Power utilities, river authorities and road agencies inspect their lines, banks and bridges with small crews who drive to the site, walk the last stretch and fly a camera. They buy jointly by tender, every year. They need a battery-powered, six-rotor inspection drone that one person can take from a vehicle, set up and pack away without tools. It lands on rough ground and is caught by showers. Crews fly over live roads and wires, so losing one battery must not bring the aircraft down. The buyers' own technicians repair it, so a damaged arm must come off as a unit.

The crews keep their cameras and chargers. The cameras seat on a 20 mm bore with four M4 threads on a 42 mm circle. They measure up to 125 x 135 x 156 mm, the last being the height, and take 12 V, up to 3 A.

| Need | Target or limit |
|---|---|
| Yearly volume | 1,200 |
| Payload | 5 kg |
| Take-off mass, all included | 25 kg at most; thrust and arms to suit 25 kg |
| Ready to fly, propellers turning | inside a 2.0 m circle |
| Packed away, upright | 600 x 650 mm, 720 mm high |
| Flight time | 30 min without payload, 20 min with 5 kg |
| One battery lost | still hovers at 25 kg |
| Shock on payload and batteries | 4 g |
| Camera above ground | 100 mm or more |
| Battery voltage, for existing chargers | 44.4 V |
| Weather | flies in light rain |
| Tender price, without camera and charger | €5,000 at most |

# The design

**What the brief asks of the structure**

At 25 kg each rotor lifts 25 x 9.81 / 6 = 41 N in hover. For climbing and gusts I want more than twice that, about 100 N, and I rate each arm for 118 N. The 4 g shock puts 5 x 9.81 x 4 = 196 N on the payload mount and 202 N on the stops of 5.14 kg of batteries.

**Folding six arms into a van**

1. *The arms fold down, like an umbrella.* Folded sideways by 90° about the same hinges, 132 mm from the centre, an arm that reaches 529 mm past its pin would still span about 1.09 m. Arms that pull off would fit, but leave six plugs open to rain.

2. *Motors 600 mm from the centre, propellers 540 mm across.* Neighbouring tips clear each other by 60 mm, and the tips reach 870 mm. With the same clearance, the largest propellers that the 2 m circle allows would put the motors about 87 mm further out. The legs must grow with the arms, so the folded aircraft would stand about 726 mm high, over the limit.

3. *The legs are as long as the folded arms need.* The pins lie 547 mm above the ground, and a folded pod ends about 24 mm above it. The two middle pods, 68 mm wide at the bell, hang between struts 102 mm apart and 16 mm thick, with 9 mm free on each side.

**Holding an arm straight by hand**

4. *Hinge and union nut.* A tongue on the arm turns on a 5 mm pin in an aluminium block. An M36 x 2 collar then draws the two faces together. Full thrust gives 118 N x 0.452 m = 53 N m at that face, or 1.6 kN across its 33 mm. A latch would be quicker, but would need adjusting for wear.

5. *Friction holds a loose arm.* Disc springs press two phenolic washers with 2.2 kN. At a friction of 0.25 and a mean radius of 4.7 mm they hold 2 x 2,200 x 0.25 x 0.0047 = 5.2 N m, against the arm's 3.4.

6. *Carbon tube, 30 x 27 mm.* At the end of the fitting's spigot the stress is 118 N x 0.40 m / 912 mm³ = 52 MPa, low for carbon.

**A moulded hub that carries no arm moments**

7. *Two sheet stars, the spider below and the deck above, tie the six blocks together.* They lie 39 mm apart, so an arm's 59 N m becomes 1.5 kN in each. At the screw holes that is 49 MPa in the 2.28 mm spider and 41 MPa in the 3.04 mm deck. Glass-filled nylon alone has about a tenth of aluminium's stiffness, and creeps. A hub milled from solid would do, but the price rules it out. So the hub is a PA6-GF30 moulding with 3 mm walls that encloses the electronics and carries the legs; steel sleeves take the block screws' clamp past it.

**Lift**

8. *Direct-drive outrunners, 62 x 15 mm stator, 180 rpm/V.* For 41 N the disc needs 350 W in theory and about 500 W at a figure of merit of 0.7. At 4,000 rpm that is 1.2 N m, the motor's rating. For 100 N at 6,300 rpm it is 2.9 N m, against a peak of 3.3.

9. *Two 698 bearings on an 8 mm shaft.* The lower one takes the thrust through a circlip, and a wave washer preloads both.

10. *Folding blades.* Each pulls outward with about 1.5 kN at full speed. That bends its 7 mm post to some 175 MPa if the cap gives no help, so the yoke is 7075. PTFE washers give the blade pivots light friction.

**Power to survive a lost battery**

11. *Two 12-cell, 12 Ah packs in parallel, each with its own fuse and socket.* One large pack would be simpler, but would fail the brief. Hover at 25 kg takes 6 x 500 W at the shafts, about 80 A with 15% lost on the way. Thrust goes with power to the two-thirds, so one pack held to 110 A gives (110/80)^(2/3) = 1.24 times the thrust needed. Both packs together can feed about twice hover thrust, but the motors are rated for hover at 25 kg, so more is for short climbs and gusts, and the full 100 N a rotor for bursts of seconds.

12. *The packs slide in from the nose* against a fixed rear bar. A stop that lifts off two slackened knobs closes the front, and two straps hold the packs down.

13. *The payload hangs on fourteen damping balls* of 6 kg each, 84 kg against 20 kg at 4 g downward. Four headed pins catch it if the balls pull out.

**Wires and water**

14. Each arm has a 60 A fuse on the power board. Its leads run through block and tube, with one turn of slack in the hub for folding and a coil in the tube, so that the controller draws out with its plug. A rubber disc grips them beside the fold. Hub and pods have gaskets, boards are to be varnished, and the hub's lobes and the pods drain.

**Making, at 1,200 a year**

- Injection moulded: hub, tee halves, blades and mast bracket in PA6-GF30; canopy in ASA; light windows in PC.
- Die-cast in A380: pod housings, finned pod covers and strut sockets. Six or four per aircraft repay the dies; they need draft, and their fits are machined afterwards.
- Laser-cut 5052 sheet: spider, deck, tray, payload plate and both stops. One of each per aircraft would not repay stamping dies.
- Extruded and sawn: tray rails and hangers in 6063. The hinge blocks start as a 6061 extrusion, then are turned and milled.
- Turned 6061: collars, root fittings, motor posts, bells, payload flange, drop pins and puck plate. The root fitting's tongue is milled.
- Die-cut: gaskets, pads and lead grommets.
- Others: propeller yokes milled from 7075; propeller caps laser-cut from 6061, nut plates from stainless sheet and the status lens from acrylic; friction washers turned from phenolic rod and motor shafts from stainless; foot sleeves cut from foam tube; power and controller boards reflow-soldered on FR4.
- Bought: carbon tubes, motor parts, bearings, springs, packs, plugs, flight controller, radio, aerials and satellite receiver.

**Assembly**

1. Fit inserts, sockets, aerial jacks, lens and spider in the hub.
2. Add struts, hangers, rear bar, the tray with its payload mount, and the skids.
3. Slide in each hinge block and hang its arm on pin and springs. Only then tighten the block's lower screws, so that its cheeks can close on the washers. Screw the collar home.
4. Build the pods on the bench, then bond and screw them to the tubes. Fit each controller, solder the motor leads from below and close the cover.
5. Fit power board, deck, flight controller and radio, then canopy and mast, blades, batteries and aerials.

For service, with the canopy off, one pin, the collar and two plugs free an arm. The mast comes off by two screws before the canopy lifts.

**Check against the brief**

- Payload and shock: met by calculation for balls and stop, not shown for the hangers. Downward each ball sees 14 N against 59 N. Sideways and lengthways the tallest camera's centre hangs 0.10 m under the balls, so the outer ones see about 45 and 35 N, which would overload balls of 2 kg, or 20 N; how well the firmer ones damp is to be tested. In a forward surge the battery stop, of 5 mm sheet, reaches 202 N / 2 x (96 - 25) mm / 67 mm³ = 107 MPa, below the guaranteed yield of 160, where 3.04 mm sheet would reach about 290; to be tested. Sideways the straps hold the packs, and the hangers stop them after 3 mm; to be tested. Each hanger's top end, 8 mm wide on one M4 screw, then takes up to (196 + 202) N / 4 x 141 mm = 14 N m; that joint has to be worked out before release.
- Take-off mass: met. I budget 14.5 kg without payload, about 14.0 kg for the pieces and half a kilogram for the leads, so 19.5 kg loaded. Thrust for 25 kg: to be tested. Arms for 25 kg: missed until their joints get more preload, as below.
- Flight circle: met, 1.74 m.
- Packed size: met, about 490 x 570 mm and 640 mm high.
- Flight time: not shown yet. I reckon on landing with a fifth of the packs' 1,066 Wh left. At 19.5 kg hover takes 6 x 500 / 0.85 x (19.5 / 25)^1.5 = 2,430 W, and the camera and electronics 50 W, so the loaded aircraft flies for 0.8 x 1,066 / 2,480 x 60 = 20.6 minutes. Empty, at 14.5 kg and 1,570 W, it flies for 32.6. Packs of 7 Ah, 2.3 kg lighter with their shorter hangers, would last only 18 minutes loaded, and that run flat. The margins, under a tenth, rest on an assumed figure of merit and losses, so both times are to be tested; if one falls short, the packs must grow.
- One battery lost: to be tested; by calculation the other gives 1.24 times hover thrust. But a short in one pack would load the good pack's equal fuse on top of the motors' current; how the packs part in time is still to be worked out.
- Camera seat and supply: met, with a 20 mm bore, four M4 threads on a 42 mm circle, and 12 V, 3 A from its own converter.
- Camera height: met, about 205 mm under the tallest camera.
- Voltage: met, 44.4 V.
- Set-up without tools: missed until the collars get their levers, as below; knobs, straps and plugs work by hand. The camera's four screws need a key, but it stays on when the arms fold.
- Light rain: to be tested.
- Rough ground: not shown. Struts, tees and sockets need a sum for a hard landing on one foot.
- Carrying by one person: not shown. It weighs 14.5 kg without camera, and the model has no handle yet; a grip must be added and tried.
- Price: not costed; that must be done against the €5,000 before the tender. The moulded hub, the laser-cut stars and the cast pods serve it.

Weak spots, all still open:

- Hand tightening preloads a collar with only about half a kilonewton. To keep the faces from tipping, hover at 25 kg alone asks for 41 N x 0.452 m / 0.0165 m = 1.1 kN, so the joint's stiffness in flight is to be tested. Full thrust asks for 118 N x 0.452 m / 0.0165 m = 3.2 kN, so each collar must get a fold-out hand lever and a catch that keeps it from working loose; the lever's length has to be worked out, and set-up will take longer.
- By estimate, a push of 150 N on a folded pod yields the tongue's neck, so the neck must be thicker, or the folded pods need a rest on the legs.
- The blades' bending at full thrust needs a spin test. A blade shed over a road could kill, so none flies before they pass; if they fail, their roots must be thicker, and the yokes' gap with them.

The collars' levers and catches are not yet in the model that follows. They hold up its release, and so do the hangers' top joints, the parting of the packs, the tongue's neck and the spin test.

design.py (build123d, millimetres) builds the pieces and their assembly, and ends with product, the parts list, where each made piece names the folder of its shop programs. Its other words: bodies: what moves as one, the first standing still; joins: how the copies of a body hold; joints: a tree, each at 0 in the pose drawn; stops: copies that meet at the end of a range; couples: gears, screws, belts and cables; cables: drawn only; order: each copy with the way it comes from, and how far; show: about six seconds of the product at work; carries: the load of its use; yearly: how many are made in a year; spec: the ratings, loads, sizes and flows of such a product; drives: what moves each axis; tools: tool points with their payload; balances: it walks, flies, swims or balances. Part 1 of 4:

FILE: design.py
"""Hexacopter inspection drone with umbrella-folding arms. The nose points to -x."""

import functools
import math

from build123d import *


# ---- Layout
WHEELBASE = 1200
ARM_ANGLES = (30, 90, 150, 210, 270, 330)
ROTOR_ANGLES = (107, 80, 88, 82, 88, 80)  # each propeller, from its arm
DIHEDRAL = 8
ARM_Z = 542  # where the arms' axes meet
RIM_Z = 586
TRACK = 530
SPLAY = 20
STRUT_X = 51
CLEAR = {3: 3.4, 4: 4.5}  # clearance holes
PITCH = {3: 0.5, 4: 0.7}

# ---- Hub, from the middle of its rim; r runs out along a lobe
HUB_DEPTH, HUB_WALL, HUB_DRAFT = 53, 3, 1.5
BODY_CORNERS = ((140, 19), (131, 40), (92, 86), (70, 92))  # one quarter of the rim
LOBE_TIP, LOBE_TIP_HALF = 140, 25
LOBE_ROOT, LOBE_ROOT_HALF = 86, 43
LOBE_FOOT_HALF, RAMP_HALF = 33, 17
DRAIN_R, DRAIN_D = 85.5, 3  # water that gets in at a fold runs out here
PAD_Y, PAD_X0, PAD_X1 = 62, 28, 72  # the sloping seats of the strut sockets
RIB, RIB_DRAFT, RIB_LOW, RIB_HIGH = 2.8, 0.6, 11, 46
RIB_RING_R, RIB_RISE_R, RIB_END_R = 62, 102, 113
SEAT_T, SEAT_RIB_XS, SEAT_RIB_KNEE, SEAT_RIB_H = 4.5, (31.4, 70.8), (52, 60.8), 31  # ribs box in each seat, and tie it to the wall and the long ribs
POST_R, POST_D, POST_H, POST_ANGLES = 40, 8, 14.5, (60, 120, 240, 300)
INSERT_D, INSERT_L = 4, 5
HANGER_SINK, HANGER_PLAY = 1, 0.15  # a pocket under the floor keys each hanger
ARCH_PLAY, ARCH_R = 0.15, 135.5
LENS_TOP, LENS_FOOT, LENS_H = 26, 16, 24
OUTLET_Z, OUTLET_W, OUTLET_H, OUTLET_SCREW = -41, 16, 8.4, 12.5  # XT60 panel socket
INLET_XS, INLET_L, INLET_W, INLET_SCREW = (-100, -117), 27, 13, 18.5  # QS8 panel sockets, one for each pack
DATA_Z, DATA_D, DATA_FLAT, DATA_AF, DATA_NUT_T, DATA_PROUD, DATA_BACK = -14, 12, 5.4, 17, 3, 10, 10  # M12 payload socket in the tail
DATA_CAP_D, DATA_CAP_L, DATA_CAP_END = 18, 8, 1.5
AERIALS, AERIAL_HOLE = ((-81, 79), (122, 16)), 6.5  # in the floor, at opposite ends of the packs
MAST_X, MAST_SEAT_Z, MAST_SCREW = -55, -29, 11
LEAD_HOLE_X, LEAD_HOLE_Z, GROMMET_HOLE = -63, -12, 10  # the puck's plug passes this hole

# ---- Spider and deck: two aluminium stars under and over the hinge blocks, which carry the arms' moments from block to block
SPIDER_T, SPIDER_LEG_W, SPIDER_END, SPIDER_EYE_D, SPIDER_HALF = 2.28, 36, -33.5, 24, 61.3
SPIDER_SLIT_R, SPIDER_SLIT_W, SPIDER_WINDOW = 80, 3.5, (42, 72, 12)  # the slit lets the block's cheeks follow the friction washers
DECK_T, DECK_R, DECK_EYE_D, DECK_END = 3.04, 61, 36, -35
SINK_D = 6.72  # for ISO 10642 M3, so that the radio and the packs lie flat over the screws
SPOKE_W, SPOKE_HEAD_W, SPOKE_HEAD_R = 15, 21, 97
BEND_K = 0.38
SLEEVE_D, SLEEVE_PRESS, SLEEVE_BORE, SLEEVE_FLANGE_D, SLEEVE_FLANGE_T = 6.3, 0.1, 4.3, 9, 0.8  # it takes a block screw's clamp past the nylon

# ---- Canopy, from the middle of its rim
CANOPY_WALL = 2.2
CANOPY_LEANS = (0.36, 0.36, 0.33, 0.2)  # nose, cheek, corner and side facets
DOME_H, DOME_RX, DOME_RY = 46.5, 400, 185
RIDGE_H, RIDGE_RX, RIDGE_RY, RIDGE_HALF, RIDGE_SHIFT, RIDGE_FLANK = 51, 380, 230, 41, 4, 43
TAB_H, TAB_SLOPE, TAB_SIDE_LEAN, TAB_TIP_LEAN = 8.5, 10, 0.72, 0.35
CANOPY_SCREW_R, CANOPY_BOSS_D, CANOPY_WELL_D, CANOPY_SEAT_Z = 130, 9, 6, -5
GATE_W, GATE_H = 14, 1.6
GASKET_T, GASKET_FITTED, GASKET_W = 1.5, 1, 3.2

# ---- Arm fold; u runs along the arm, and block, fitting and collar start from the joint's face
JOINT_U = 160
PIN_X, PIN_Z, PIN_D, PIN_PLAY = -28, -13, 5, 0.03
PIN_L, PIN_THREAD_L, PIN_HEAD_D, PIN_HEAD_T, PIN_HOLE = 37, 6.5, 9, 2.5, 11.4  # low-head shoulder screw 5 x 37, M4, and its hole in the lobe
PIN_SEAT = 31  # reamed so deep; the shoulder stays clear of the end, so that the screw sets the friction
PIN_SIDES = (1, 1, -1, 1, -1, -1)  # the side from which each pin is screwed in
# The fold's brake: 2.5 kN of springs, less 0.3 kN that close the cheeks, on two dry flanges hold 5.2 N m at a friction of 0.25; the arm weighs 3.4.
FRICTION_D, FRICTION_BORE, FRICTION_T, FRICTION_LEAD = 13, 5.1, 0.8, 0.3
FRICTION_HUB_D, FRICTION_HUB_L, FRICTION_PRESS = 7, 7, 0.06  # each washer's hub is pressed into the tongue's eye, and bears on the pin
DISCS_D, DISCS_BORE, DISCS_H = 11, 5.3, 6.6  # 7.25 high when free; the pin has 0.6 left to take up wear
FOLD = 90
BLOCK_X0, BLOCK_X1, BLOCK_W, BLOCK_FOOT, BLOCK_CROWN, BLOCK_BORE = -56, -19, 37, 18, 18, 25
BORE_FLOOR, SLOT_PLAY, SLOT_LEAD, SLOT_END, SLOT_LOW, SLOT_R = -6.5, 0.1, 0.5, -41, -22, 8  # the milled slot for the tongue
KEEL_W, KEEL_Z, KEEL_PLAY, KEEL_SLIT = 13, -26.5, 0.25, 1.2  # the folded arm stops on the keel; the slit lets the cheeks close
BLOCK_SCREWS, BLOCK_TAP = [(x, y) for x in (-51, -40) for y in (-13.4, 13.4)], 8.2
CROWN_SCREWS, CROWN_TAP = [(x, y) for x in (-51, -41) for y in (-5, 5)], 9.5
LOCK_D, LOCK_PITCH, LOCK_TURNS, LOCK_THREAD_L, LOCK_LEAD = 36, 2, 8, 15.5, 1.3  # M36 x 2 on the block
TONGUE_W, TONGUE_PLAY, TONGUE_TOP, TONGUE_LEAD, EYE_D = 16, 0.2, -6.5, 1, 41
BELLY_Z, CHINE_X, CHINE_Z = -19.5, -20, -1  # the flat that meets the keel; two chines beside the leads stiffen the neck
TAIL_X, TAIL_R, TAIL_STEP_X = -40, 10, -31  # the leads bend over this radius when the arm folds
PLUG_D, PLUG_L, PLUG_PLAY, NECK_L = 33, 12, 0.2, 14.5  # the collar's shoulder bears on the plug's end
SPIGOT_D, SPIGOT_L, SPIGOT_BORE, SPIGOT_FLOOR, FITTING_BORE = 26.8, 40, 22, 24, 12.5
ROOT_PIN_X, ROOT_PIN_D, ROOT_PIN_L, ROOT_PIN_PRESS = 19, 2.5, 6, 0.01  # two, in blind holes under the collar: they clock the tube and back up the bond
COLLAR_D, COLLAR_WAIST_D, COLLAR_TAIL_D, COLLAR_BORE = 42, 39.5, 38.5, 30.3
COLLAR_MOUTH_X, COLLAR_BARREL_X, COLLAR_STEP_X, COLLAR_END_X = -13.5, 6, 22, 29
COLLAR_NECK_D, COLLAR_NECK_W = 36.5, 3.2  # it sets off the bead at the tail
COLLAR_RELIEF_D, COLLAR_RELIEF_XS = 36.6, (0, 4)
RING_X, RING_CORD, RING_GROOVE_D, RING_GROOVE_W = 26, 1.5, 32.4, 2  # O-ring 30 x 1.5
TUBE_D, TUBE_BORE = 30, 27

# ---- Drive pod, from where the motor's axis crosses the tube's
POD_R, POD_TOP, POD_BOTTOM, POD_WALL, POD_DRAFT, CORE_DRAFT = 33.5, 8, -12.5, 2.5, 2, 3
SOCKET_D, SOCKET_BORE, SOCKET_MOUTH, SOCKET_FLOOR, SOCKET_BAND = 34.4, 30.2, -83, -39, 35.6
SOCKET_GROOVES = range(-76, -39, 3)
NOSE_X, NOSE_HALF, NOSE_ROOT_HALF, NOSE_TOP = 45, 19, 24, 2
WINDOW_W, WINDOW_H, WINDOW_RIM, WINDOW_T = 20, 8, 1.5, 1.2
WINDOW_SCREW_Y, WINDOW_EAR_D, WINDOW_TAP = 13.4, 6.4, 4.5
PIN_SCREW_XS, PIN_PAD_Y = (-75, -67), 18.5
PASSAGE_W, PASSAGE_H, PASSAGE_Z = 26.4, 15.5, -2.2
COVER_T, COVER_STEP, FIN_H, FIN_T, FIN_PITCH = 2, 0.2, 3, 1.8, 4
COVER_SCREWS = ((-8, -27), (-8, 27), (28.5, -17.6), (28.5, 17.6))
COVER_BOSS_D, COVER_TAP, ESC_BOSS_D, ESC_TAP = 5.6, 7, 6.2, 5.5
WINDOW_BOSS = (37.8, 10.4)  # its back and its inner side
POD_GASKET_T, POD_GASKET_FITTED, POD_GASKET_W = 1, 0.8, 2.2
ESC_R, ESC_NOTCH_R, BOARD_T = 29.5, 5.5, 1.6
ESC_TABS = ((37, 14), (40.5, 7))  # length and half width, for the capacitors and the lamps
HEAT_PAD_XS, HEAT_PAD_W, HEAT_PAD_T, HEAT_PAD_FITTED = (-17, 19), 36, 2, 1.6
ESC_SCREWS = ((12, -22.5), (12, 22.5))
ESC_SUPPLY = ((-22, 3.7), (-22, -3.7))
ESC_PHASES = ((23, -9), (24, 0), (23, 9))
ESC_SIGNAL = (-26.6, 0)
ESC_SUPPLY_HOLE, ESC_PHASE_HOLE = 2.6, 2.8
POCKETS, POCKET_DEPTH, POCKET_FLOOR = ((-28.4, -18, 7.5), (19.5, 28, 12.5)), 1.8, 1.6  # from, to and half width: room under the solder joints
DIMPLE_D, DIMPLE_DEPTH = 7.2, 0.8  # room under the board's screws
WEEP_X, WEEP_D = -26, 1.8  # at the pod's lowest point
PHASE_LEAD_D, PHASE_HOLE, PHASE_GRIP_D, PHASE_LIP_T = 3.5, 5, 3.3, 1  # 14 AWG; each lead runs straight through the board and is soldered from below before the cover goes on
POD_PLUG_X, POD_PLUG_Z = -72, -2  # the controller's plug lies in the tube
LEADS = ((3, -1.5), (-3, -1.5), (0, 3.5))  # plus, minus and signal in the fitting
POWER_LEAD_D, SIGNAL_LEAD_D, THIN_LEAD_D = 4, 3, 2.5
LEAD_GRIP_T, LEAD_GRIP_PRESS = 5, 0.8
COIL_X, COIL_R, COIL_PITCH, COIL_TURNS = 90, 9.5, 62, 4  # the leads lie coiled in the tube, so that the controller draws out with its plug
SLACK_AT, POWER_SLACK_R, SIGNAL_SLACK_R, SLACK_LEAN = 82, 15, 11.4, 0.27  # a turn of each lead in the hub pays out the 19 mm that folding takes

# ---- Motor, in the pod's heights
PILOT_D, BASE_D, BASE_T, BASE_PCD = 22, 40, 5, 32
STATOR_SEAT_D, STATOR_BORE, STATOR_Z, STATOR_H, STATOR_D, SLOTS = 27, 24, 16, 15, 62, 24  # 6215
STATOR_YOKE_D, TOOTH_W, COIL_END = 37, 2.4, 2.2
BEARING_BORE, BEARING_D, BEARING_W, BEARING_SPLIT = 8, 19, 6, 11.5  # 698
BEARING_SEAT_D, JOURNAL_D = 18.99, 7.99  # M7, and g6 so that the shaft slides in
WAVE_D, WAVE_BORE, WAVE_FITTED = 11.4, 8.2, 0.6  # the wave washer that preloads both bearings, 1 high when free
BEARING_ZS, POST_TOP, POST_BORE = (9, 25.5), 31.5, 16.5
BELL_D, BELL_TOP, BELL_LIP, RING_Z = 67, 37.5, 1.5, 9.5
RING_SEAM_Z, SEAM_W, SEAM_DEPTH = 31.5, 0.8, 0.3
RING_BORE, MAGNET_T, POLES, BELL_UNDER, BELL_HUB_D = 65, 1.2, 28, 34, 28
SHAFT_SEAT_D, SHAFT_PRESS, SHAFT_HEAD_D, SHAFT_HEAD_T, SHAFT_END = 9, 0.03, 12, 3, 6.5
TRIM_SCREWS = ((0, -28), (0, 28))  # they balance the bell
CLIP_T, CLIP_GROOVE_D, CLIP_GROOVE_W = 0.8, 7.6, 0.9  # DIN 471 for 8 mm

# ---- Propeller
PROP_D, PIVOT_X, BLADE_SWING = 540, 22, 100
YOKE_L, YOKE_W, YOKE_T, YOKE_GAP, CAP_T = 62, 20, 4.5, 7, 3.04
PILLARS, PILLAR_D = [(x, y) for x in (-9, 9) for y in (-6, 6)], 5.5
PIVOT_D, PIVOT_PLAY, PIVOT_SQUEEZE, WASHER_D, WASHER_T = 7, 0.2, 0.2, 16, 0.5  # the pivot screw sets the friction within the squeeze
ROOT_D, ROOT_T, ROOT_L = 18, 6, 12.5
BLADE_L = PROP_D / 2 - PIVOT_X
# from the pivot; leading edge y, z; trailing edge y, z; thickness; thickness of the edges
BLADE_ROWS = ((ROOT_L, 9, 0, -9, 0, 6, 6), (18, 10.5, 0.8, -14, -1, 5.4, 3.4), (25, 12.5, 2.2, -24, -4, 4.6, 1.6), (34, 14, 3.6, -30.5, -6.8, 4.3, 1),
              (46, 15.5, 4.6, -32, -9.8, 4.1, 0.9), (64, 16, 5, -31.5, -11, 3.9, 0.9), (90, 16, 5, -28.5, -9, 3.6, 0.9), (125, 14.5, 4.4, -24, -6, 3.1, 0.9),
              (160, 12.5, 3.6, -19.5, -3.6, 2.6, 0.9), (195, 10, 2.8, -15, -1.8, 2.1, 0.9), (222, 7.5, 2, -12, -0.9, 1.7, 0.9), (239, 5.5, 1.5, -10, -0.5, 1.5, 0.9),
              (BLADE_L, 2, 1, -8.5, -0.3, 1.3, 0.9))

# ---- Landing gear
SKID_L, SKID_D, SKID_BORE, FOOT_D, FOOT_BORE, FOOT_L = 480, 20, 17, 40, 19, 90
STRUT_D, STRUT_BORE = 16, 13
TEE_L, TEE_D, TEE_H, TEE_STEM_D, TEE_GAP, TEE_FLOOR = 36, 25, 40, 21, 0.3, 13
TEE_EAR_X, TEE_EAR_Z, TEE_CROTCH_Z, TEE_EAR_D, TEE_EAR_T, TEE_BOSS_T, TEE_PILOT = 13.6, 34, 14.6, 7.6, 3, 7, 2.4
LEG_FLANGE_L, LEG_FLANGE_W, LEG_FLANGE_T, LEG_L, LEG_TOP_D, LEG_END_D = 35, 24, 4, 44, 22.6, 20.6
LEG_SCREWS = [(x, y) for x in (-13.4, 13.4) for y in (-7, 7)]
LEG_PINCH_Y, LEG_PINCH_Z, LEG_EAR_D, PINCH_HALF, SLIT, LEG_SLIT_L = -12, -38, 9, 6, 1.6, 24
NUT_PLATE_L, NUT_PLATE_W, NUT_PLATE_T = 35, 22, 4.76
PEG_X, PEG_D, PEG_HOLE, PEG_H, PEG_DRAFT = 5.5, 4.7, 5, 3, 23  # two cones of the hub locate each nut plate

# ---- Battery tray
TRAY_L, TRAY_W, TRAY_T, TRAY_Z = 200, 163, 2.28, 390
TRAY_SLOT_XS, TRAY_SLOT_YS, TRAY_SLOT = (-94, -83, 83, 94), (-39, 0, 39), (5.5, 26)
TRAY_WINDOW_XS, TRAY_WINDOW = (-16, 16), (24, 52)
RAIL_Y, RAIL_Z, RAIL_D, LEDGE_W, LEDGE_T = 88, -1, 12, 16, 4
RAIL_SCREW_XS, RAIL_SCREW_Y = (-60, 0, 60), 76.5
HANGER_X, HANGER_Y, HANGER_L, HANGER_W, HANGER_PITCH, HANGER_TAP = 74, 57, 26, 8, 16, 10
STOP_X, STOP_T, STOP_H, STOP_EAR = -87.5, 5, 16, 7  # its face toward the packs; its ears reach so far past the knobs
BACKSTOP_H, BACKSTOP_Z, BACKSTOP_TAP = 14, 32, 7  # a bar across the rear hangers, so high over the tray
KNOB_X, KNOB_D, KNOB_H, KNOB_STUD, KNOB_TAP = -77, 17, 24, 12, 8
PACK_L, PACK_W, PACK_H, PACK_PAD_T = 171, 50, 131, 3
STOP_PAD_T = 1.5  # between the packs' soft ends and both stops
PACK_LEAD_Z, PACK_LEAD_YS = 486, (44, 35, 23, 13)  # two main leads, signal and balance lead: 72 clear over the battery stop, which lifts by 8
STRAP_X, STRAP_W, STRAP_T = 44, 20, 1.2
BALL_D, BALL_H, BALL_NECK, BALL_LIP = 17, 15, 9, 12
BALL_XS, BALL_Y, BALL_END_Y = (-66, -22, 0, 22, 66), 42, 14
PAYLOAD_L, PAYLOAD_W, PAYLOAD_WINDOW_X, PAYLOAD_WINDOW = 150, 102, 43, (22, 56)
FLANGE_D, FLANGE_T, FLANGE_BORE, FLANGE_PCD = 52, 12, 20, 42  # the camera's seat: a pilot bore and four M4 from below
DROP_Y, DROP_D, DROP_L, DROP_HEAD_D, DROP_HEAD_T, DROP_TAP = 28, 6, 22, 14, 2, 7  # they catch the payload if the balls pull out

# ---- Avionics
PDB_R, PDB_T, PDB_MAIN_HOLE, PDB_PAYLOAD_HOLE, XT60_HOLE = 50, 2, 4.6, 1.6, 2.7
PDB_MAIN, PDB_PAYLOAD = ((-36.5, 6.3), (-27, 6.3)), ((-47, 2.3), (-47, -2.3))  # each pack's plus, with its minus opposite; the payload's plus and minus
PDB_SIGNAL, PDB_LOOM, PDB_RADIO, PDB_DATA = (43, 12.5), (37, 0), (45, -4), (45, 4)  # headers, the first along each arm
XT60_W, XT60_H, XT60_POLES, XT60_BACK, XT60_NOSE, XT60_PLUG_L, QS8_POLES = 15.6, 8.2, 7.2, 9.5, 7.7, 16, 13.5
QS8_SIGNAL = (4, 11.5)
MAIN_LEAD_D, LOOM_D, PLUG_GRIP = 6, 4, 0.04
STANDOFF_L = 25
CONTROLLER, DAMPER_D, DAMPER_H = (84, 44, 16), 12, 6
CONTROLLER_PLUGS = ((24, 14), (-12, 14), (-12, -14), (0, -14), (24, -14), (-24, -14), (-24, 14))  # power board, puck, lamp, radio, payload and both packs
DAMPER_AT = [(x, y) for x in (-33, 33) for y in (-14, 14)]
RADIO, RADIO_Y, RADIO_JACK_Y, RADIO_JACK_L = (58, 22, 15), 42, -3, 7
SMA_D, SMA_PITCH, SMA_AF, SMA_NUT_T, SMA_PROUD, SMA_PLUG_L, COAX_D = 6.35, 0.706, 8, 2, 8, 13, 1.8  # 1/4-36 UNS, and RG178
SMA_GRIP, SMA_TAIL_D, SMA_TAIL_L = 5.5, 4, 8
AERIAL_D, AERIAL_L = 9, 50
MAST_D, MAST_BORE, MAST_L, MAST_OFF = 12, 10, 74, 16
BRACKET_W, BRACKET_H, BRACKET_T, BRACKET_WEB_X, BRACKET_WEB_T = 30, 18, 3, 5, 2.2
BRACKET_NUT_D, BRACKET_NUT_FLANGE_D, BRACKET_NUT_FLANGE_T = 4, 6, 0.8  # captive, so that the mast comes off from outside
PUCK_D, PUCK_H, PUCK_PLATE_D, PUCK_PLATE_T, PUCK_BOSS_L = 52, 11, 44, 2, 8


def tan(degrees):
    return math.tan(math.radians(degrees))


def cos(degrees):
    return math.cos(math.radians(degrees))


def sin(degrees):
    return math.sin(math.radians(degrees))


def polar(r, degrees):
    return r * cos(degrees), r * sin(degrees)


SIDES = (-1, 1)
LOW = (Align.CENTER, Align.CENTER, Align.MIN)
HIGH = (Align.CENTER, Align.CENTER, Align.MAX)
FLOOR_Z = RIM_Z - HUB_DEPTH
SKID_Z = FOOT_D / 2
BLADE_Z = BELL_TOP + YOKE_T + YOKE_GAP / 2
MOTOR_U = (WHEELBASE / 2 + BLADE_Z * sin(DIHEDRAL)) / cos(DIHEDRAL)
TUBE_L = MOTOR_U + SOCKET_FLOOR - JOINT_U - PLUG_L
BLOCK_TOP = BLOCK_W / 2
LOBE_UNDER = BLOCK_FOOT + SPIDER_T + HUB_WALL  # under the arm's axis
PAD_RUN = (TRACK / 2 - (FLOOR_Z - SKID_Z) * tan(SPLAY) - PAD_Y) * cos(SPLAY)  # up the seat to the strut's axis
LEG_REACH = (FLOOR_Z + PAD_RUN * sin(SPLAY) - SKID_Z) / cos(SPLAY)  # from the skid's axis to the seat
STRUT_L = LEG_REACH - LEG_FLANGE_T - TEE_FLOOR
TRAY_TOP = TRAY_Z + TRAY_T
HANGER_H = FLOOR_Z + HANGER_SINK - TRAY_TOP
PACK_Z = TRAY_TOP + PACK_PAD_T
COVER_Z = POD_BOTTOM - POD_GASKET_FITTED
ESC_Z = COVER_Z + HEAT_PAD_FITTED
SLOT_W = TONGUE_W + 2 * FRICTION_T + SLOT_PLAY
KEEL_END = PIN_X + BELLY_Z - PIN_Z  # where the folded tongue's belly lies
SPIDER_Z = FLOOR_Z + HUB_WALL
PDB_Z = FLOOR_Z + POST_H
DECK_Z = PDB_Z + PDB_T + STANDOFF_L
RAIL_OUT_Y = RAIL_Y + RAIL_D / 2
STRAP_Y = PACK_W + STRAP_T / 2
BASE_SCREWS = [polar(BASE_PCD / 2, 45 + 90 * k) for k in range(4)]
FLANGE_SCREWS = [polar(FLANGE_PCD / 2, 90 * k) for k in range(4)]
CAMERA_SCREWS = [polar(FLANGE_PCD / 2, 45 + 90 * k) for k in range(4)]
BALLS = [*((x, s * BALL_Y) for x in BALL_XS for s in SIDES), *((sx * BALL_XS[-1], sy * BALL_END_Y) for sx in SIDES for sy in SIDES)]
DROP_PINS = [(sx * BALL_XS[-1], sy * DROP_Y) for sx in SIDES for sy in SIDES]
PAYLOAD_Z = TRAY_Z - BALL_H - TRAY_T
POSTS = [polar(POST_R, a) for a in POST_ANGLES]
HANGERS = [(sx * HANGER_X, sy * HANGER_Y) for sx in SIDES for sy in SIDES]
TRAY_SCREWS = [(x + s * HANGER_PITCH / 2, y) for x, y in HANGERS for s in SIDES]

# Frames in the hub: each joint's face, each strut socket's seat, and the side wall under the mast
HUB_JOINTS = [Pos(0, 0, ARM_Z - RIM_Z) * Rot(0, 0, a) * Rot(0, -DIHEDRAL, 0) * Pos(JOINT_U, 0, 0) for a in ARM_ANGLES]
HUB_SKIDS = [Rot(0, 0, a) * Pos(0, -TRACK / 2, SKID_Z - RIM_Z) * Rot(-SPLAY, 0, 0) for a in (0, 180)]
HUB_SEATS = [skid * Pos(sx * STRUT_X, 0, LEG_REACH) for skid in HUB_SKIDS for sx in SIDES]


def side_wall(x, z):
    """On the hub's right wall, with z pointing out of it."""
    return Pos(x, BODY_CORNERS[-1][1] + z * tan(HUB_DRAFT), z) * Rot(-90 - HUB_DRAFT, 0, 0)


def nose_wall(y, z):
    """On the hub's front wall, with z pointing out of it and y up."""
    return Pos(-BODY_CORNERS[0][0] - z * tan(HUB_DRAFT), y, z) * Rot(0, -90 - HUB_DRAFT, 0) * Rot(0, 0, -90)


def tail_wall(y, z):
    """On the hub's rear wall, with z pointing out of it and y up."""
    return Rot(0, 0, 180) * nose_wall(-y, z)


# ---- Shapes that several pieces use


def quartered(corners):
    """The whole outline, anticlockwise, from its first quarter."""
    half = [*corners, *((-x, y) for x, y in corners[::-1])]
    return [*half, *((-x, -y) for x, y in half)]


def inset(points, by):
    """An anticlockwise outline with each edge moved inward by its own amount."""
    lines = []
    for (x0, y0), (x1, y1), d in zip(points, [*points[1:], points[0]], by):
        length = math.hypot(x1 - x0, y1 - y0)
        nx, ny = (y0 - y1) / length, (x1 - x0) / length
        lines.append((nx, ny, nx * x0 + ny * y0 + d))
    return [((c * e - b * f) / (a * e - b * d), (a * f - c * d) / (a * e - b * d)) for (a, b, c), (d, e, f) in zip([lines[-1], *lines], lines)]


def faceted(points, z0, z1, leans, wall=0.0):
    """A body on an outline at z = 0, whose sides lean inward as they rise; with wall, the room inside it."""
    leans = leans if isinstance(leans, list) else [leans] * len(points)
    with BuildPart() as body:
        for z in (z0, z1):
            with BuildSketch(Plane.XY.offset(z)):
                Polygon(*inset(points, [wall * math.hypot(1, k) + k * z for k in leans]), align=None)
        loft(ruled=True)
    return body.part


def turned(profile, axis=Axis.Z):
    """A body of revolution from (radius, place along the axis)."""
    with BuildPart() as body:
        with BuildSketch(Plane.XZ):
            Polygon(*(p if axis == Axis.Z else p[::-1] for p in profile), align=None)
        revolve(axis=axis)
    return body.part


def taper(d, z0, z1, draft):
    """A round boss or core pin that is d across at z0 and narrows toward z1."""
    return turned([(0, z0), (d / 2, z0), (d / 2 - abs(z1 - z0) * tan(draft), z1), (0, z1)])


def bore(d, depth, point=False):
    """A drilled hole that runs down from the origin."""
    return turned([(0, 1), (d / 2, 1), (d / 2, -depth), (0, -depth - point * 0.3 * d)])


def tapped(d, depth):
    """A blind thread that runs down from the origin, with the tap drill's hole under it."""
    core, under = (d - PITCH[d]) / 2, depth + 3 * PITCH[d]
    return turned([(0, 1), (d / 2, 1), (d / 2, -depth), (core, -depth), (core, -under), (0, -under - 0.6 * core)])


def rib(a, b, z0, z1, thick=RIB, draft=RIB_DRAFT):
    """A drafted wall from a to b that stands on z0."""
    with BuildPart() as wall:
        with BuildSketch(Plane.XY.offset(z0)):
            with Locations(((a[0] + b[0]) / 2, (a[1] + b[1]) / 2)):
                Rectangle(math.dist(a, b), thick, rotation=math.degrees(math.atan2(b[1] - a[1], b[0] - a[0])))
        extrude(amount=z1 - z0, taper=draft)
    return wall.part


def make_tube(d, inside, length):
    with BuildPart() as tube:
        with BuildSketch():
            Circle(d / 2)
            Circle(inside / 2, mode=Mode.SUBTRACT)
        extrude(amount=length)
    return tube.part


BODY_PLAN = quartered(BODY_CORNERS)
LOBE_PLAN = [(LOBE_ROOT, -LOBE_ROOT_HALF), (LOBE_TIP, -LOBE_TIP_HALF), (LOBE_TIP, LOBE_TIP_HALF), (LOBE_ROOT, LOBE_ROOT_HALF)]
LOBE_FLARE = (LOBE_ROOT_HALF - LOBE_TIP_HALF) / (LOBE_TIP - LOBE_ROOT)
LOBE_SUNK = [(x - 8, y + math.copysign(8 * LOBE_FLARE, y)) if x == LOBE_ROOT else (x, y) for x, y in LOBE_PLAN]  # run on into the body


# ---- Hub and canopy


@functools.cache
def hub_body(wall=0.0):
    """The hub's outside, or with wall the room inside it."""
    z0, z1, lean = wall - HUB_DEPTH, 1 if wall else 0, -tan(HUB_DRAFT)
    floor = Plane(Pos(0, 0, ARM_Z - RIM_Z) * Rot(0, -DIHEDRAL, 0) * Pos(0, 0, wall - LOBE_UNDER))
    with BuildPart() as lobe:
        add(faceted(LOBE_SUNK, z0, z1, lean, wall))
        split(bisect_by=floor, keep=Keep.TOP)
        for side in SIDES:  # the crease that runs from the rim down to the pin
            a = Vector(LOBE_ROOT, side * LOBE_ROOT_HALF, -3)
            b = Vector(LOBE_TIP - 4, side * LOBE_TIP_HALF, 3 - HUB_DEPTH)
            c = Vector(LOBE_ROOT, side * LOBE_FOOT_HALF, -HUB_DEPTH)
            split(bisect_by=Plane(a, z_dir=(c - a).cross(b - a) * side).offset(wall), keep=Keep.TOP)
    with BuildPart() as seat:
        with BuildSketch(Plane.XY):
            with Locations((0, -30)):
                Rectangle(PAD_X1 - PAD_X0 + 2 * wall, 2 * (PAD_RUN + 45))
        extrude(amount=-20, taper=-6)
    with BuildPart() as ramp:  # the floor rises under each hinge block
        add(faceted([(LOBE_ROOT, -RAMP_HALF), (JOINT_U, -RAMP_HALF), (JOINT_U, RAMP_HALF), (LOBE_ROOT, RAMP_HALF)], -HUB_DEPTH - 3, -30, tan(3), -wall))
        split(bisect_by=floor, keep=Keep.BOTTOM)
    with BuildPart() as body:
        add(faceted(BODY_PLAN, z0, z1, lean, wall))
        with PolarLocations(0, 6, ARM_ANGLES[0]):
            add(ramp.part, mode=Mode.SUBTRACT)
            add(lobe.part)
        with Locations(*(at * Pos(0, 0, wall) for at in HUB_SEATS)):
            add(seat.part, mode=Mode.SUBTRACT)
    return body.part


def keel_slot():
    """Room for the hinge block's keel and for the folded tongue, from the joint's face."""
    with BuildSketch() as slot:
        with Locations((PIN_X - PIN_Z, 0)):
            for x, wide in ((BLOCK_X0 - 1, KEEL_W + 2 * KEEL_PLAY), (KEEL_END - 1, SLOT_W + 2 * TONGUE_PLAY)):
                RectangleRounded(PIN_X - PIN_Z - x, wide, 1, align=(Align.MAX, Align.CENTER))
    return slot.sketch


def lobe_opening(back=0.0):
    """The arch through a lobe's tip, in which the hinge block lies, and the slot for the tongue and the keel."""
    r = BLOCK_W / 2 + ARCH_PLAY
    joint = Pos(0, 0, ARM_Z - RIM_Z) * Rot(0, -DIHEDRAL, 0) * Pos(JOINT_U, 0, 0)
    with BuildPart() as opening:
        with BuildSketch(Plane(joint * Rot(0, 90, 0) * Rot(0, 0, 90))):
            with BuildLine():
                Polyline((-r, 0), (-r - 0.5, -40), (r + 0.5, -40), (r, 0))
                ThreePointArc((r, 0), (0, r), (-r, 0))
            make_face()
            Rectangle(BLOCK_CROWN + 2 * ARCH_PLAY, r + ARCH_PLAY, align=(Align.CENTER, Align.MIN))
        extrude(amount=-50)
        split(bisect_by=Plane.YZ.offset(ARCH_R - back), keep=Keep.TOP)
    with BuildPart() as slot:  # its end stays clear of the folded tongue
        with BuildSketch(Plane(joint * Pos(0, 0, -LOBE_UNDER - 0.5))):
            add(keel_slot())
        extrude(amount=HUB_WALL + 1)
    return opening.part, slot.part


def lens_outline(play=0.0):
    with BuildSketch() as outline:
        Polygon((-LENS_FOOT / 2 + play, play - LENS_H), (LENS_FOOT / 2 - play, play - LENS_H), (LENS_TOP / 2 - play, 0), (-LENS_TOP / 2 + play, 0), align=None)
    return outline.sketch


def lens_notch():
    with BuildPart() as notch:
        with Locations(Pos(-BODY_CORNERS[0][0] - 2, 0, 0) * Rot(90, 90, 0)):
            add(extrude(lens_outline(), amount=HUB_WALL + 4, mode=Mode.PRIVATE))
    return notch.part


def outlet_opening(out):
    """Widens from inside the front wall to so far outside it."""
    with BuildPart() as opening:
        with BuildSketch(Plane.YZ.offset(nose_wall(0, OUTLET_Z).position.X + HUB_WALL + 0.5)):
            with Locations((0, OUTLET_Z)):
                RectangleRounded(OUTLET_W + 0.5, OUTLET_H + 0.5, 1.5)
        extrude(amount=-HUB_WALL - out, taper=-1)
    return opening.part


def hub_holes():
    """The holes that are drilled after moulding: place (z out of the face), diameter, depth."""
    holes = [(at * Pos(x, y, -LOBE_UNDER) * Rot(180, 0, 0), SLEEVE_D, HUB_WALL + 0.5) for at in HUB_JOINTS for x, y in BLOCK_SCREWS]
    holes += [(at * Pos(PIN_X, s * 32, PIN_Z) * Rot(-s * 90, 0, 0), PIN_HOLE, 32 - BLOCK_W / 2) for at, s in zip(HUB_JOINTS, PIN_SIDES)]
    holes += [(at * Pos(x, y, 0) * Rot(180, 0, 0), CLEAR[4], SEAT_T + 0.5) for at in HUB_SEATS for x, y in LEG_SCREWS]
    holes += [(side_wall(MAST_X + s * MAST_SCREW, MAST_SEAT_Z), BRACKET_NUT_D, HUB_WALL + 0.5) for s in SIDES]
    holes += [(nose_wall(s * OUTLET_SCREW, OUTLET_Z), CLEAR[3], HUB_WALL + 0.5) for s in SIDES]
    return [*holes, (side_wall(LEAD_HOLE_X, LEAD_HOLE_Z), GROMMET_HOLE, HUB_WALL + 0.5)]


def data_opening(out):
    """Widens from inside the rear wall to so far outside it; its flat clocks the M12 socket."""
    inside, play = tail_wall(0, DATA_Z).position.X - HUB_WALL - 0.5, 0.2
    with BuildPart() as opening:
        with Locations(Pos(inside, 0, DATA_Z) * Rot(0, 90, 0)):
            add(taper(DATA_D + 2 * play, 0, HUB_WALL + out, -1))
        split(bisect_by=Plane((inside, DATA_FLAT + play, 0), z_dir=(-sin(1), cos(1), 0)), keep=Keep.BOTTOM)
    return opening.part


def seat_ribs(floor, cheek):
    """The thick seat under one nut plate and the ribs round it, in the hub's first quarter."""
    top, (inner, outer), (x, y), wall, angle = SEAT_RIB_H - HUB_DEPTH, SEAT_RIB_XS, SEAT_RIB_KNEE, BODY_CORNERS[-1][1], ARM_ANGLES[0]
    gap = y * cos(angle) - x * sin(angle) - cheek  # from the knee, square to the first arm's long rib
    foot, corner = (x + gap * sin(angle), y - gap * cos(angle)), (outer, outer * tan(angle) + cheek / cos(angle))
    with BuildPart() as ribs:
        add(faceted([(inner, y), (x, y), foot, corner, (outer, wall), (inner, wall)], floor, top, 0))
        split(bisect_by=Plane(HUB_SEATS[2]).offset(SEAT_T), keep=Keep.BOTTOM)
        for a, b in (((cheek, y), (x, y)), ((x, y), foot), (corner, (outer, wall)), ((inner, y), (inner, wall + 14)), ((cheek, wall - 2), (LOBE_ROOT_HALF, wall - 2))):
            add(rib(a, b, floor, top))
        with Locations(SEAT_RIB_KNEE):
            add(taper(RIB + 0.8, floor, top, RIB_DRAFT))
    return ribs.part


@functools.cache
def hub_moulding():
    floor, cheek = HUB_WALL / 2 - HUB_DEPTH, BLOCK_W / 2 + ARCH_PLAY + RIB / 2
    with BuildPart() as ribs:  # the spider's legs lie between them
        add(turned([(RIB_RING_R - RIB / 2, floor), (RIB_RING_R + RIB / 2, floor), (RIB_RING_R + RIB / 2 - 0.3, floor + 25), (RIB_RING_R - RIB / 2 + 0.3, floor + 25)]))
        with PolarLocations(RIB_RING_R, 6, ARM_ANGLES[0]):
            Box(RIB_RING_R / 2, 2 * cheek, 2 * HUB_DEPTH, mode=Mode.SUBTRACT)
        with PolarLocations(0, 6, ARM_ANGLES[0]):
            for side in SIDES:
                add(rib((POST_R * cos(30), side * cheek), (RIB_END_R, side * cheek), floor, 0))
                add(rib((RIB_END_R - 2, side * cheek), (RIB_END_R + 18, side * (cheek + 20)), floor, 0))
        add(turned([(0, RIB_LOW - HUB_DEPTH), (RIB_RING_R + 6, RIB_LOW - HUB_DEPTH), (RIB_RISE_R, RIB_HIGH - HUB_DEPTH), (200, RIB_HIGH - HUB_DEPTH), (200, 5), (0, 5)]), mode=Mode.SUBTRACT)
        seat = seat_ribs(floor, cheek)
        with PolarLocations(0, 2):
            add([seat, seat.mirror(Plane.YZ)])
        add(hub_body(HUB_WALL / 2), mode=Mode.INTERSECT)
    with BuildPart() as pocket:
        with BuildSketch():
            add(hanger_section())
            offset(amount=HANGER_PLAY)
        extrude(amount=HANGER_SINK)
    with BuildPart() as hub:
        add(hub_body())
        add(hub_body(HUB_WALL), mode=Mode.SUBTRACT)
        add(ribs.part)
        with Locations(*POSTS):
            add(taper(POST_D + 0.6, floor, POST_H - HUB_DEPTH, 1))
            add(taper(INSERT_D, POST_H - HUB_DEPTH, HUB_WALL - HUB_DEPTH, 0.5), mode=Mode.SUBTRACT)
        with Locations(*((x, y, -HUB_DEPTH) for x, y in HANGERS)):
            add(pocket.part, mode=Mode.SUBTRACT)
            add(taper(CLEAR[4] + 0.1, HUB_WALL, 0, 0.6), mode=Mode.SUBTRACT)
        with Locations(*(at * Pos(s * PEG_X, 0, SEAT_T) for at in HUB_SEATS for s in SIDES)):
            add(taper(PEG_D, 0, PEG_H, PEG_DRAFT))
        with PolarLocations(0, 6, ARM_ANGLES[0]):
            for cutter in lobe_opening():
                add(cutter, mode=Mode.SUBTRACT)
        add([lens_notch(), outlet_opening(2), data_opening(2)], mode=Mode.SUBTRACT)
        with BuildSketch(Plane.XY.offset(-HUB_DEPTH)):
            with Locations(*((x, 0) for x in INLET_XS)):
                RectangleRounded(INLET_W + 0.4, INLET_L + 0.4, 1.5)
                with GridLocations(0, 2 * INLET_SCREW, 1, 2):
                    Circle(CLEAR[3] / 2)
            with Locations(*AERIALS):
                Circle(AERIAL_HOLE / 2)
        extrude(amount=HUB_WALL, mode=Mode.SUBTRACT)
        with Locations(*((*polar(DRAIN_R, a), -HUB_DEPTH) for a in ARM_ANGLES)):
            add(taper(DRAIN_D, HUB_WALL + 0.5, 0, 1), mode=Mode.SUBTRACT)
    return hub.part


def make_hub():
    with BuildPart() as hub:
        add(hub_moulding())
        add([at * bore(d, depth) for at, d, depth in hub_holes()], mode=Mode.SUBTRACT)
    return hub.part


def crowned(height, rx, ry, half, flank, wall, shift=0):
    """A band that is crowned both ways; its flanks fall at an angle."""
    top, r = height - wall, ry - wall
    y = half - wall * tan(flank / 2)
    z = top - r + math.sqrt(r * r - y * y)
    pivot = Axis((shift, 0, height - rx), (0, 1, 0))
    with BuildPart() as band:
        with BuildSketch(Plane(Pos(pivot.position) * Rot(0, -30, 0) * Pos(0, 0, rx - height) * Plane.YZ.location)):
            with BuildLine():
                ThreePointArc((-y, z), (0, top), (y, z))
                Polyline((y, z), (y + 18 / tan(flank), z - 18), (y + 18 / tan(flank), -15), (-y - 18 / tan(flank), -15), (-y - 18 / tan(flank), z - 18), (-y, z))
            make_face()
        revolve(axis=pivot, revolution_arc=60)
    return band.part


@functools.cache
def canopy_body(wall=0.0):
    """The canopy's outside, or with wall the room inside it."""
    nose, cheek, corner, side = CANOPY_LEANS
    leans = [cheek, corner, side, side, side, corner, cheek, nose] * 2
    z0 = -1 if wall else 0
    with BuildPart() as tab:
        add(faceted(LOBE_SUNK, z0, 22, [TAB_SIDE_LEAN, TAB_TIP_LEAN, TAB_SIDE_LEAN, 0], wall))
        split(bisect_by=Plane((LOBE_TIP, 0, TAB_H), z_dir=(sin(TAB_SLOPE), 0, cos(TAB_SLOPE))).offset(-wall), keep=Keep.BOTTOM)
    crowns = []
    for crown in (crowned(DOME_H, DOME_RX, DOME_RY, 100, 45, wall), crowned(RIDGE_H, RIDGE_RX, RIDGE_RY, RIDGE_HALF, RIDGE_FLANK, wall, RIDGE_SHIFT)):
        with BuildPart() as trimmed:
            add(faceted(BODY_PLAN, z0, RIDGE_H + 2, leans, wall))
            add(crown, mode=Mode.INTERSECT)
        crowns.append(trimmed.part)
    with BuildPart() as body:
        add(crowns)
        with PolarLocations(0, 6, ARM_ANGLES[0]):
            add(tab.part)
    return body.part


def canopy_bosses():
    """The screw bosses, whose ends lie on the hinge blocks, and the wells in them."""
    with BuildPart() as boss:
        with Locations((CANOPY_SCREW_R, 0, 0)):
            add(taper(CANOPY_BOSS_D + 0.3, TAB_H + 0.2, -12, 0.7))
        split(bisect_by=Plane(Pos(0, 0, ARM_Z - RIM_Z - GASKET_FITTED) * Rot(0, -DIHEDRAL, 0) * Pos(0, 0, BLOCK_TOP)), keep=Keep.TOP)
    with BuildPart() as well:
        with Locations((CANOPY_SCREW_R, 0, 0)):
            add(taper(CANOPY_WELL_D + 0.3, 12, CANOPY_SEAT_Z, 0.5))
            add(taper(CLEAR[3] + 0.1, CANOPY_SEAT_Z, -10, 0.5))
    return [[Rot(0, 0, a) * one.part for a in ARM_ANGLES] for one in (boss, well)]


def make_canopy():
    bosses, wells = canopy_bosses()
    with BuildPart() as canopy:
        add(canopy_body())
        add(canopy_body(CANOPY_WALL), mode=Mode.SUBTRACT)
        add(bosses)
        with Locations((BODY_CORNERS[0][0] - 0.75, 0)):  # a land for the gate
            Box(1.5, GATE_W + 1, GATE_H + 0.2, align=LOW)
        add(wells, mode=Mode.SUBTRACT)
    return canopy.part


def rim_outline(by=0.0):
    with BuildSketch() as rim:
        Polygon(*inset(BODY_PLAN, [by] * len(BODY_PLAN)), align=None)
        with PolarLocations(0, 6, ARM_ANGLES[0]):
            Polygon(*inset(LOBE_SUNK, [by] * 4), align=None)
    return rim.sketch


def make_canopy_gasket():
    with BuildPart() as gasket:
        with BuildSketch():
            add(rim_outline())
            add(rim_outline(GASKET_W), mode=Mode.SUBTRACT)
        extrude(amount=GASKET_T)
    return gasket.part


def make_status_lens():
    with BuildPart() as lens:
        extrude(lens_outline(0.1), amount=HUB_WALL)
    return lens.part


# ---- Spider and deck


def tab_line(z, thick, under):
    """For a star that lies at height z, with each tab's underside so far over its arm's axis: the radius at which its bends start, their length in the flat, and the radius in the flat of the joint's face."""
    kink = (z - ARM_Z - under / cos(DIHEDRAL)) / tan(DIHEDRAL)
    back, allowance = 2 * thick * tan(DIHEDRAL / 2), math.radians(DIHEDRAL) * (1 + BEND_K) * thick
    return kink - back, allowance, kink - 2 * back + allowance + JOINT_U - kink * cos(DIHEDRAL) - (z - ARM_Z) * sin(DIHEDRAL)


SPIDER_TABS, DECK_TABS = tab_line(SPIDER_Z, SPIDER_T, -BLOCK_FOOT - SPIDER_T), tab_line(DECK_Z, DECK_T, BLOCK_TOP)


def bent_star(flat, thick, tabs):
    """The flat star with its six tabs bent up to the arms' slope, at an inside radius of one thickness."""
    start, allowance, _ = tabs
    hinge = Axis((start, 0, 2 * thick), (0, -1, 0))
    with BuildPart() as one:
        extrude(Rot(0, 0, -ARM_ANGLES[0]) * flat, amount=thick)
        with Locations((start + allowance, 0, 0)):
            Box(JOINT_U, 2 * BLOCK_W, 4 * thick, align=(Align.MIN, Align.CENTER, Align.CENTER), mode=Mode.INTERSECT)
    straight = Pos(-allowance, 0, 0) * one.part
    with BuildPart() as tab:
        revolve(straight.faces().group_by(Axis.X)[0], axis=hinge, revolution_arc=DIHEDRAL)
        add(straight.rotate(hinge, DIHEDRAL))
    with BuildPart() as star:
        with BuildSketch():
            add(flat)
            RegularPolygon(start, 6, major_radius=False, mode=Mode.INTERSECT)
        extrude(amount=thick)
        with PolarLocations(0, 6, ARM_ANGLES[0]):
            add(tab.part)
    return star.part

def spider_flat():
    face, (window_from, window_to, window_w) = SPIDER_TABS[2], SPIDER_WINDOW
    with BuildSketch() as leg:
        Rectangle(face + SPIDER_END, SPIDER_LEG_W, align=(Align.MIN, Align.CENTER))
        fillet(leg.vertices().group_by(Axis.X)[-1], 2)
        with Locations((face, 0)):
            add(keel_slot(), mode=Mode.SUBTRACT)
        SlotCenterPoint((face, 0), (SPIDER_SLIT_R, 0), SPIDER_SLIT_W, mode=Mode.SUBTRACT)
        with Locations(((window_from + window_to) / 2, 0)):
            SlotOverall(window_to - window_from, window_w, mode=Mode.SUBTRACT)
        with Locations(*((face + x, y) for x, y in BLOCK_SCREWS)):
            Circle(CLEAR[4] / 2, mode=Mode.SUBTRACT)
    with BuildSketch() as flat:
        with PolarLocations(0, 6, ARM_ANGLES[0]):
            add(leg.sketch)
        with PolarLocations(POST_R, 6):
            Circle(POST_D / 2 + 1, mode=Mode.SUBTRACT)
        Circle(SPIDER_EYE_D / 2, mode=Mode.SUBTRACT)
        with Locations(*HANGERS):
            Circle(CLEAR[4] / 2, mode=Mode.SUBTRACT)
        with GridLocations(PAD_X0 + PAD_X1, 2 * SPIDER_HALF + 20, 2, 2):  # clear of the strut sockets' seats
            RectangleRounded(PAD_X1 - PAD_X0 + 10, 20, 1.5, mode=Mode.SUBTRACT)
    return flat.sketch


def make_spider():
    return bent_star(spider_flat(), SPIDER_T, SPIDER_TABS)


def deck_flat():
    face, head = DECK_TABS[2], SPOKE_HEAD_R
    half = [(DECK_EYE_D, SPOKE_W / 2), (head - 5, SPOKE_W / 2), (head, SPOKE_HEAD_W / 2), (face + DECK_END, SPOKE_HEAD_W / 2)]
    with BuildSketch() as spoke:
        Polygon(*((x, -y) for x, y in half), *half[::-1], align=None)
        fillet(spoke.vertices().group_by(Axis.X)[-1], 2)
        with Locations(*((face + x, y) for x, y in CROWN_SCREWS)):
            Circle(CLEAR[4] / 2, mode=Mode.SUBTRACT)
    with BuildSketch() as flat:
        Circle(DECK_R)
        with PolarLocations(0, 6, ARM_ANGLES[0]):
            add(spoke.sketch)
        fillet([v for v in flat.vertices() if abs(math.hypot(v.X, v.Y) - DECK_R) < 0.01], 3)
        Circle(DECK_EYE_D / 2, mode=Mode.SUBTRACT)
    return flat.sketch


def make_deck():  # it also carries the flight controller and the radio
    with BuildPart() as deck:
        add(bent_star(deck_flat(), DECK_T, DECK_TABS))
        with Locations(*((x, y, DECK_T) for x, y in POSTS)):
            CounterSinkHole(CLEAR[3] / 2, SINK_D / 2, DECK_T, 90)
    return deck.part


# ---- Arm


def block_section():
    """The extruded section, in y and z."""
    with BuildSketch() as void:
        Circle(BLOCK_BORE / 2)
        split(bisect_by=Plane((0, BORE_FLOOR, 0), z_dir=(0, 1, 0)), keep=Keep.TOP)
    with BuildSketch() as section:
        Circle(BLOCK_W / 2)
        Rectangle(BLOCK_W, BLOCK_FOOT, align=(Align.CENTER, Align.MAX))
        Rectangle(KEEL_W, -KEEL_Z, align=(Align.CENTER, Align.MAX))
        Rectangle(BLOCK_CROWN, BLOCK_TOP, align=(Align.CENTER, Align.MIN))
        add(void.sketch, mode=Mode.SUBTRACT)
    return section.sketch


def tongue_slot():
    """Milled from the joint's face: right through as far as the keel's end, then a pocket for the tongue's tail."""
    half = SLOT_W / 2
    with BuildPart() as slot:
        with BuildSketch():
            Polygon((KEEL_END, -half), (-SLOT_LEAD, -half), (0, -half - SLOT_LEAD), (0, half + SLOT_LEAD), (-SLOT_LEAD, half), (KEEL_END, half), align=None)
        extrude(amount=KEEL_Z)
        with BuildSketch(Plane.YZ.offset(KEEL_END)):
            with Locations((0, SLOT_LOW)):
                RectangleRounded(SLOT_W, SLOT_R - SLOT_LOW, SLOT_R, align=(Align.CENTER, Align.MIN))
        extrude(amount=SLOT_END - KEEL_END)
    return slot.part


STUB_PROFILE = [(LOCK_D / 2 - LOCK_LEAD, 0), (LOCK_D / 2, -LOCK_LEAD), (LOCK_D / 2, BLOCK_X1)]
PIN_MOUTH = Pos(PIN_X, BLOCK_W / 2, PIN_Z) * Rot(-90, 0, 0)
BLOCK_HOLES = [Pos(x, y, -BLOCK_FOOT) * Rot(180, 0, 0) for x, y in BLOCK_SCREWS]
# the canopy's screw stands upright, and so leans in the block
CANOPY_TAP = Pos((CANOPY_SCREW_R + BLOCK_TOP * sin(DIHEDRAL)) / cos(DIHEDRAL) - JOINT_U, 0, BLOCK_TOP) * Rot(0, DIHEDRAL, 0)


def make_hinge_block():
    """Its pin is screwed in from +y."""
    r = PIN_D / 2
    with BuildPart() as block:
        with BuildSketch(Plane.YZ):
            add(block_section())
        extrude(amount=BLOCK_X0)
        add(turned([*STUB_PROFILE, (40, BLOCK_X1), (40, 0)], Axis.X), mode=Mode.SUBTRACT)
        add(tongue_slot(), mode=Mode.SUBTRACT)
        Box(-BLOCK_X0, KEEL_SLIT, -KEEL_Z, align=(Align.MAX, Align.CENTER, Align.MAX), mode=Mode.SUBTRACT)
        with Locations(PIN_MOUTH):
            add(turned([(0, 0), (r + 0.3, 0), (r, -0.3), (r, -PIN_SEAT), (r - 0.1, -PIN_SEAT), (r - 0.1, -PIN_SEAT - 0.6), (2, -PIN_SEAT - 0.85), (2, -BLOCK_W), (0, -BLOCK_W)]), mode=Mode.SUBTRACT)
        with Locations(*BLOCK_HOLES):
            add(tapped(4, BLOCK_TAP), mode=Mode.SUBTRACT)
        with Locations(*((x, y, BLOCK_TOP) for x, y in CROWN_SCREWS)):
            add(bore(4, CROWN_TAP), mode=Mode.SUBTRACT)
        with Locations(CANOPY_TAP):
            add(bore(3, 8), mode=Mode.SUBTRACT)
    return block.part


def make_hinge_block_mirrored():
    with BuildPart() as block:
        add(make_hinge_block())
        mirror(about=Plane.XZ, mode=Mode.REPLACE)
    return block.part


FITTING_END = PLUG_L + SPIGOT_L
FITTING_PROFILE = [(SPIGOT_D / 2 - 1, FITTING_END), (SPIGOT_D / 2, FITTING_END - 1), (SPIGOT_D / 2, PLUG_L), (PLUG_D / 2 - 0.4, PLUG_L), (PLUG_D / 2, PLUG_L - 0.4),
                   (PLUG_D / 2, -NECK_L), (EYE_D / 2, -NECK_L), (EYE_D / 2, TAIL_X)]
FITTING_INSIDE = [(SPIGOT_BORE / 2, FITTING_END), (SPIGOT_BORE / 2, SPIGOT_FLOOR), (FITTING_BORE / 2, SPIGOT_FLOOR - (SPIGOT_BORE - FITTING_BORE) / 2 / tan(59)), (FITTING_BORE / 2, TAIL_X)]
TAIL_Z = TONGUE_TOP - TAIL_R
ROOT_PIN_HOLES = [Pos(ROOT_PIN_X, s * SPIGOT_D / 2, 0) * Rot(-s * 90, 0, 0) for s in SIDES]
ROOT_PIN_DEPTH = ROOT_PIN_L - (TUBE_D - SPIGOT_D) / 2  # the pin ends flush with the tube


def make_root_fitting():
    half = TONGUE_W / 2
    with BuildPart() as tongue:
        with BuildSketch(Plane.XZ) as side:
            Polygon((0, CHINE_Z), (CHINE_X, CHINE_Z), (CHINE_X, TONGUE_TOP), (TAIL_X, TONGUE_TOP), (TAIL_X, BELLY_Z), (0, BELLY_Z), align=None)
            fillet(side.vertices().group_by(Axis.X)[0].sort_by(Axis.Y)[-1], TAIL_R)
            with Locations((TAIL_STEP_X, TAIL_Z)):
                Rectangle(EYE_D, EYE_D, align=Align.MAX, mode=Mode.SUBTRACT)
        extrude(amount=half, both=True)
        with BuildSketch(Plane.XY.offset(TONGUE_TOP)):  # the lead-in for the block's slot
            for s in SIDES:
                Polygon(*[(TAIL_X + TONGUE_LEAD, s * half), (TAIL_X, s * half), (TAIL_X, s * (half - TONGUE_LEAD))][::s], align=None)
        extrude(amount=-EYE_D, mode=Mode.SUBTRACT)
    with BuildPart() as fitting:
        Box(FITTING_END, EYE_D, EYE_D, align=(Align.MIN, Align.CENTER, Align.CENTER))
        add(tongue.part)
        add(turned([*FITTING_PROFILE, *FITTING_INSIDE[::-1]], Axis.X), mode=Mode.INTERSECT)
        with Locations(Pos(PIN_X, 0, PIN_Z) * Rot(90, 0, 0)):
            r = FRICTION_HUB_D / 2
            add(turned([(0, -half), (r + 0.3, -half), (r, 0.3 - half), (r, half - 0.3), (r + 0.3, half), (0, half)]), mode=Mode.SUBTRACT)
        with Locations(*ROOT_PIN_HOLES):
            add(bore(ROOT_PIN_D - ROOT_PIN_PRESS, ROOT_PIN_DEPTH), mode=Mode.SUBTRACT)
            add(bore(ROOT_PIN_D - 0.2, ROOT_PIN_DEPTH + 0.6, point=True), mode=Mode.SUBTRACT)
    return fitting.part


FRICTION_PROFILE = [((FRICTION_HUB_D + FRICTION_PRESS) / 2 - FRICTION_LEAD, -FRICTION_HUB_L), ((FRICTION_HUB_D + FRICTION_PRESS) / 2, FRICTION_LEAD - FRICTION_HUB_L),
                    ((FRICTION_HUB_D + FRICTION_PRESS) / 2, 0), (FRICTION_D / 2, 0), (FRICTION_D / 2, FRICTION_T)]


def make_friction_washer():
    with BuildPart() as washer:
        add(turned([*FRICTION_PROFILE, (FRICTION_BORE / 2, FRICTION_T), (FRICTION_BORE / 2, -FRICTION_HUB_L)]))
    return washer.part


COLLAR_PROFILE = [(COLLAR_TAIL_D / 2 - 1, COLLAR_END_X), (COLLAR_TAIL_D / 2, COLLAR_END_X - 1), (COLLAR_TAIL_D / 2, COLLAR_STEP_X + 1), (COLLAR_WAIST_D / 2, COLLAR_STEP_X),
                  (COLLAR_D / 2, COLLAR_BARREL_X), (COLLAR_D / 2, COLLAR_MOUTH_X + 1), (COLLAR_D / 2 - 1, COLLAR_MOUTH_X)]
COLLAR_SEAT = [((PLUG_D + PLUG_PLAY) / 2, COLLAR_RELIEF_XS[1]), ((PLUG_D + PLUG_PLAY) / 2, PLUG_L), (COLLAR_BORE / 2, PLUG_L)]
COLLAR_NECK = (COLLAR_NECK_D, COLLAR_STEP_X, COLLAR_STEP_X + COLLAR_NECK_W)
COLLAR_GROOVES = ((COLLAR_RELIEF_D, *COLLAR_RELIEF_XS), (RING_GROOVE_D, RING_X - RING_GROOVE_W / 2, RING_X + RING_GROOVE_W / 2))


def make_lock_collar():
    """A union nut: it screws onto the block, and its shoulder draws the fitting's face against the block's."""
    inside = [(LOCK_D / 2 + 0.3, COLLAR_MOUTH_X), (LOCK_D / 2, COLLAR_MOUTH_X + 0.3), (LOCK_D / 2, COLLAR_RELIEF_XS[1]), *COLLAR_SEAT, (COLLAR_BORE / 2, COLLAR_END_X)]
    with BuildPart() as collar:
        add(turned([*COLLAR_PROFILE, *inside], Axis.X))
        for d, x0, x1 in COLLAR_GROOVES:
            add(turned([(0, x0), (d / 2, x0), (d / 2, x1), (0, x1)], Axis.X), mode=Mode.SUBTRACT)
        with Locations(Pos(COLLAR_STEP_X, 0, 0) * Rot(0, 90, 0)):
            add(make_tube(COLLAR_D, COLLAR_NECK_D, COLLAR_NECK_W), mode=Mode.SUBTRACT)
    return collar.part


def make_arm_tube():
    with BuildPart() as tube:
        add(make_tube(TUBE_D, TUBE_BORE, TUBE_L))
        with Locations(*(Pos(0, 0, MOTOR_U + x - JOINT_U - PLUG_L) * Rot(90, 0, 0) for x in PIN_SCREW_XS)):
            Cylinder(1.6, TUBE_D + 2, mode=Mode.SUBTRACT)
        with Locations(Pos(0, 0, ROOT_PIN_X - PLUG_L) * Rot(90, 0, 0)):
            Cylinder(ROOT_PIN_D / 2 + 0.025, TUBE_D + 2, mode=Mode.SUBTRACT)
    return tube.part


def make_lead_grommet():  # squeezed in the root fitting, it grips the leads beside the fold and seals the tube
    with BuildPart() as disc:
        with BuildSketch():
            Circle((SPIGOT_BORE + LEAD_GRIP_PRESS) / 2)
            for (y, z), d in zip(LEADS, (POWER_LEAD_D, POWER_LEAD_D, SIGNAL_LEAD_D)):
                with Locations((y, z)):
                    Circle(d / 2, mode=Mode.SUBTRACT)
        extrude(amount=LEAD_GRIP_T)
    return disc.part


# ---- Drive pod

NOSE_PLAN = [(15, -NOSE_ROOT_HALF), (NOSE_X - 2, -NOSE_HALF), (NOSE_X, 2 - NOSE_HALF), (NOSE_X, NOSE_HALF - 2), (NOSE_X - 2, NOSE_HALF), (15, NOSE_ROOT_HALF)]
NOSE_ROOF = Plane((NOSE_X, 0, NOSE_TOP), z_dir=(0.45, 0, 1))
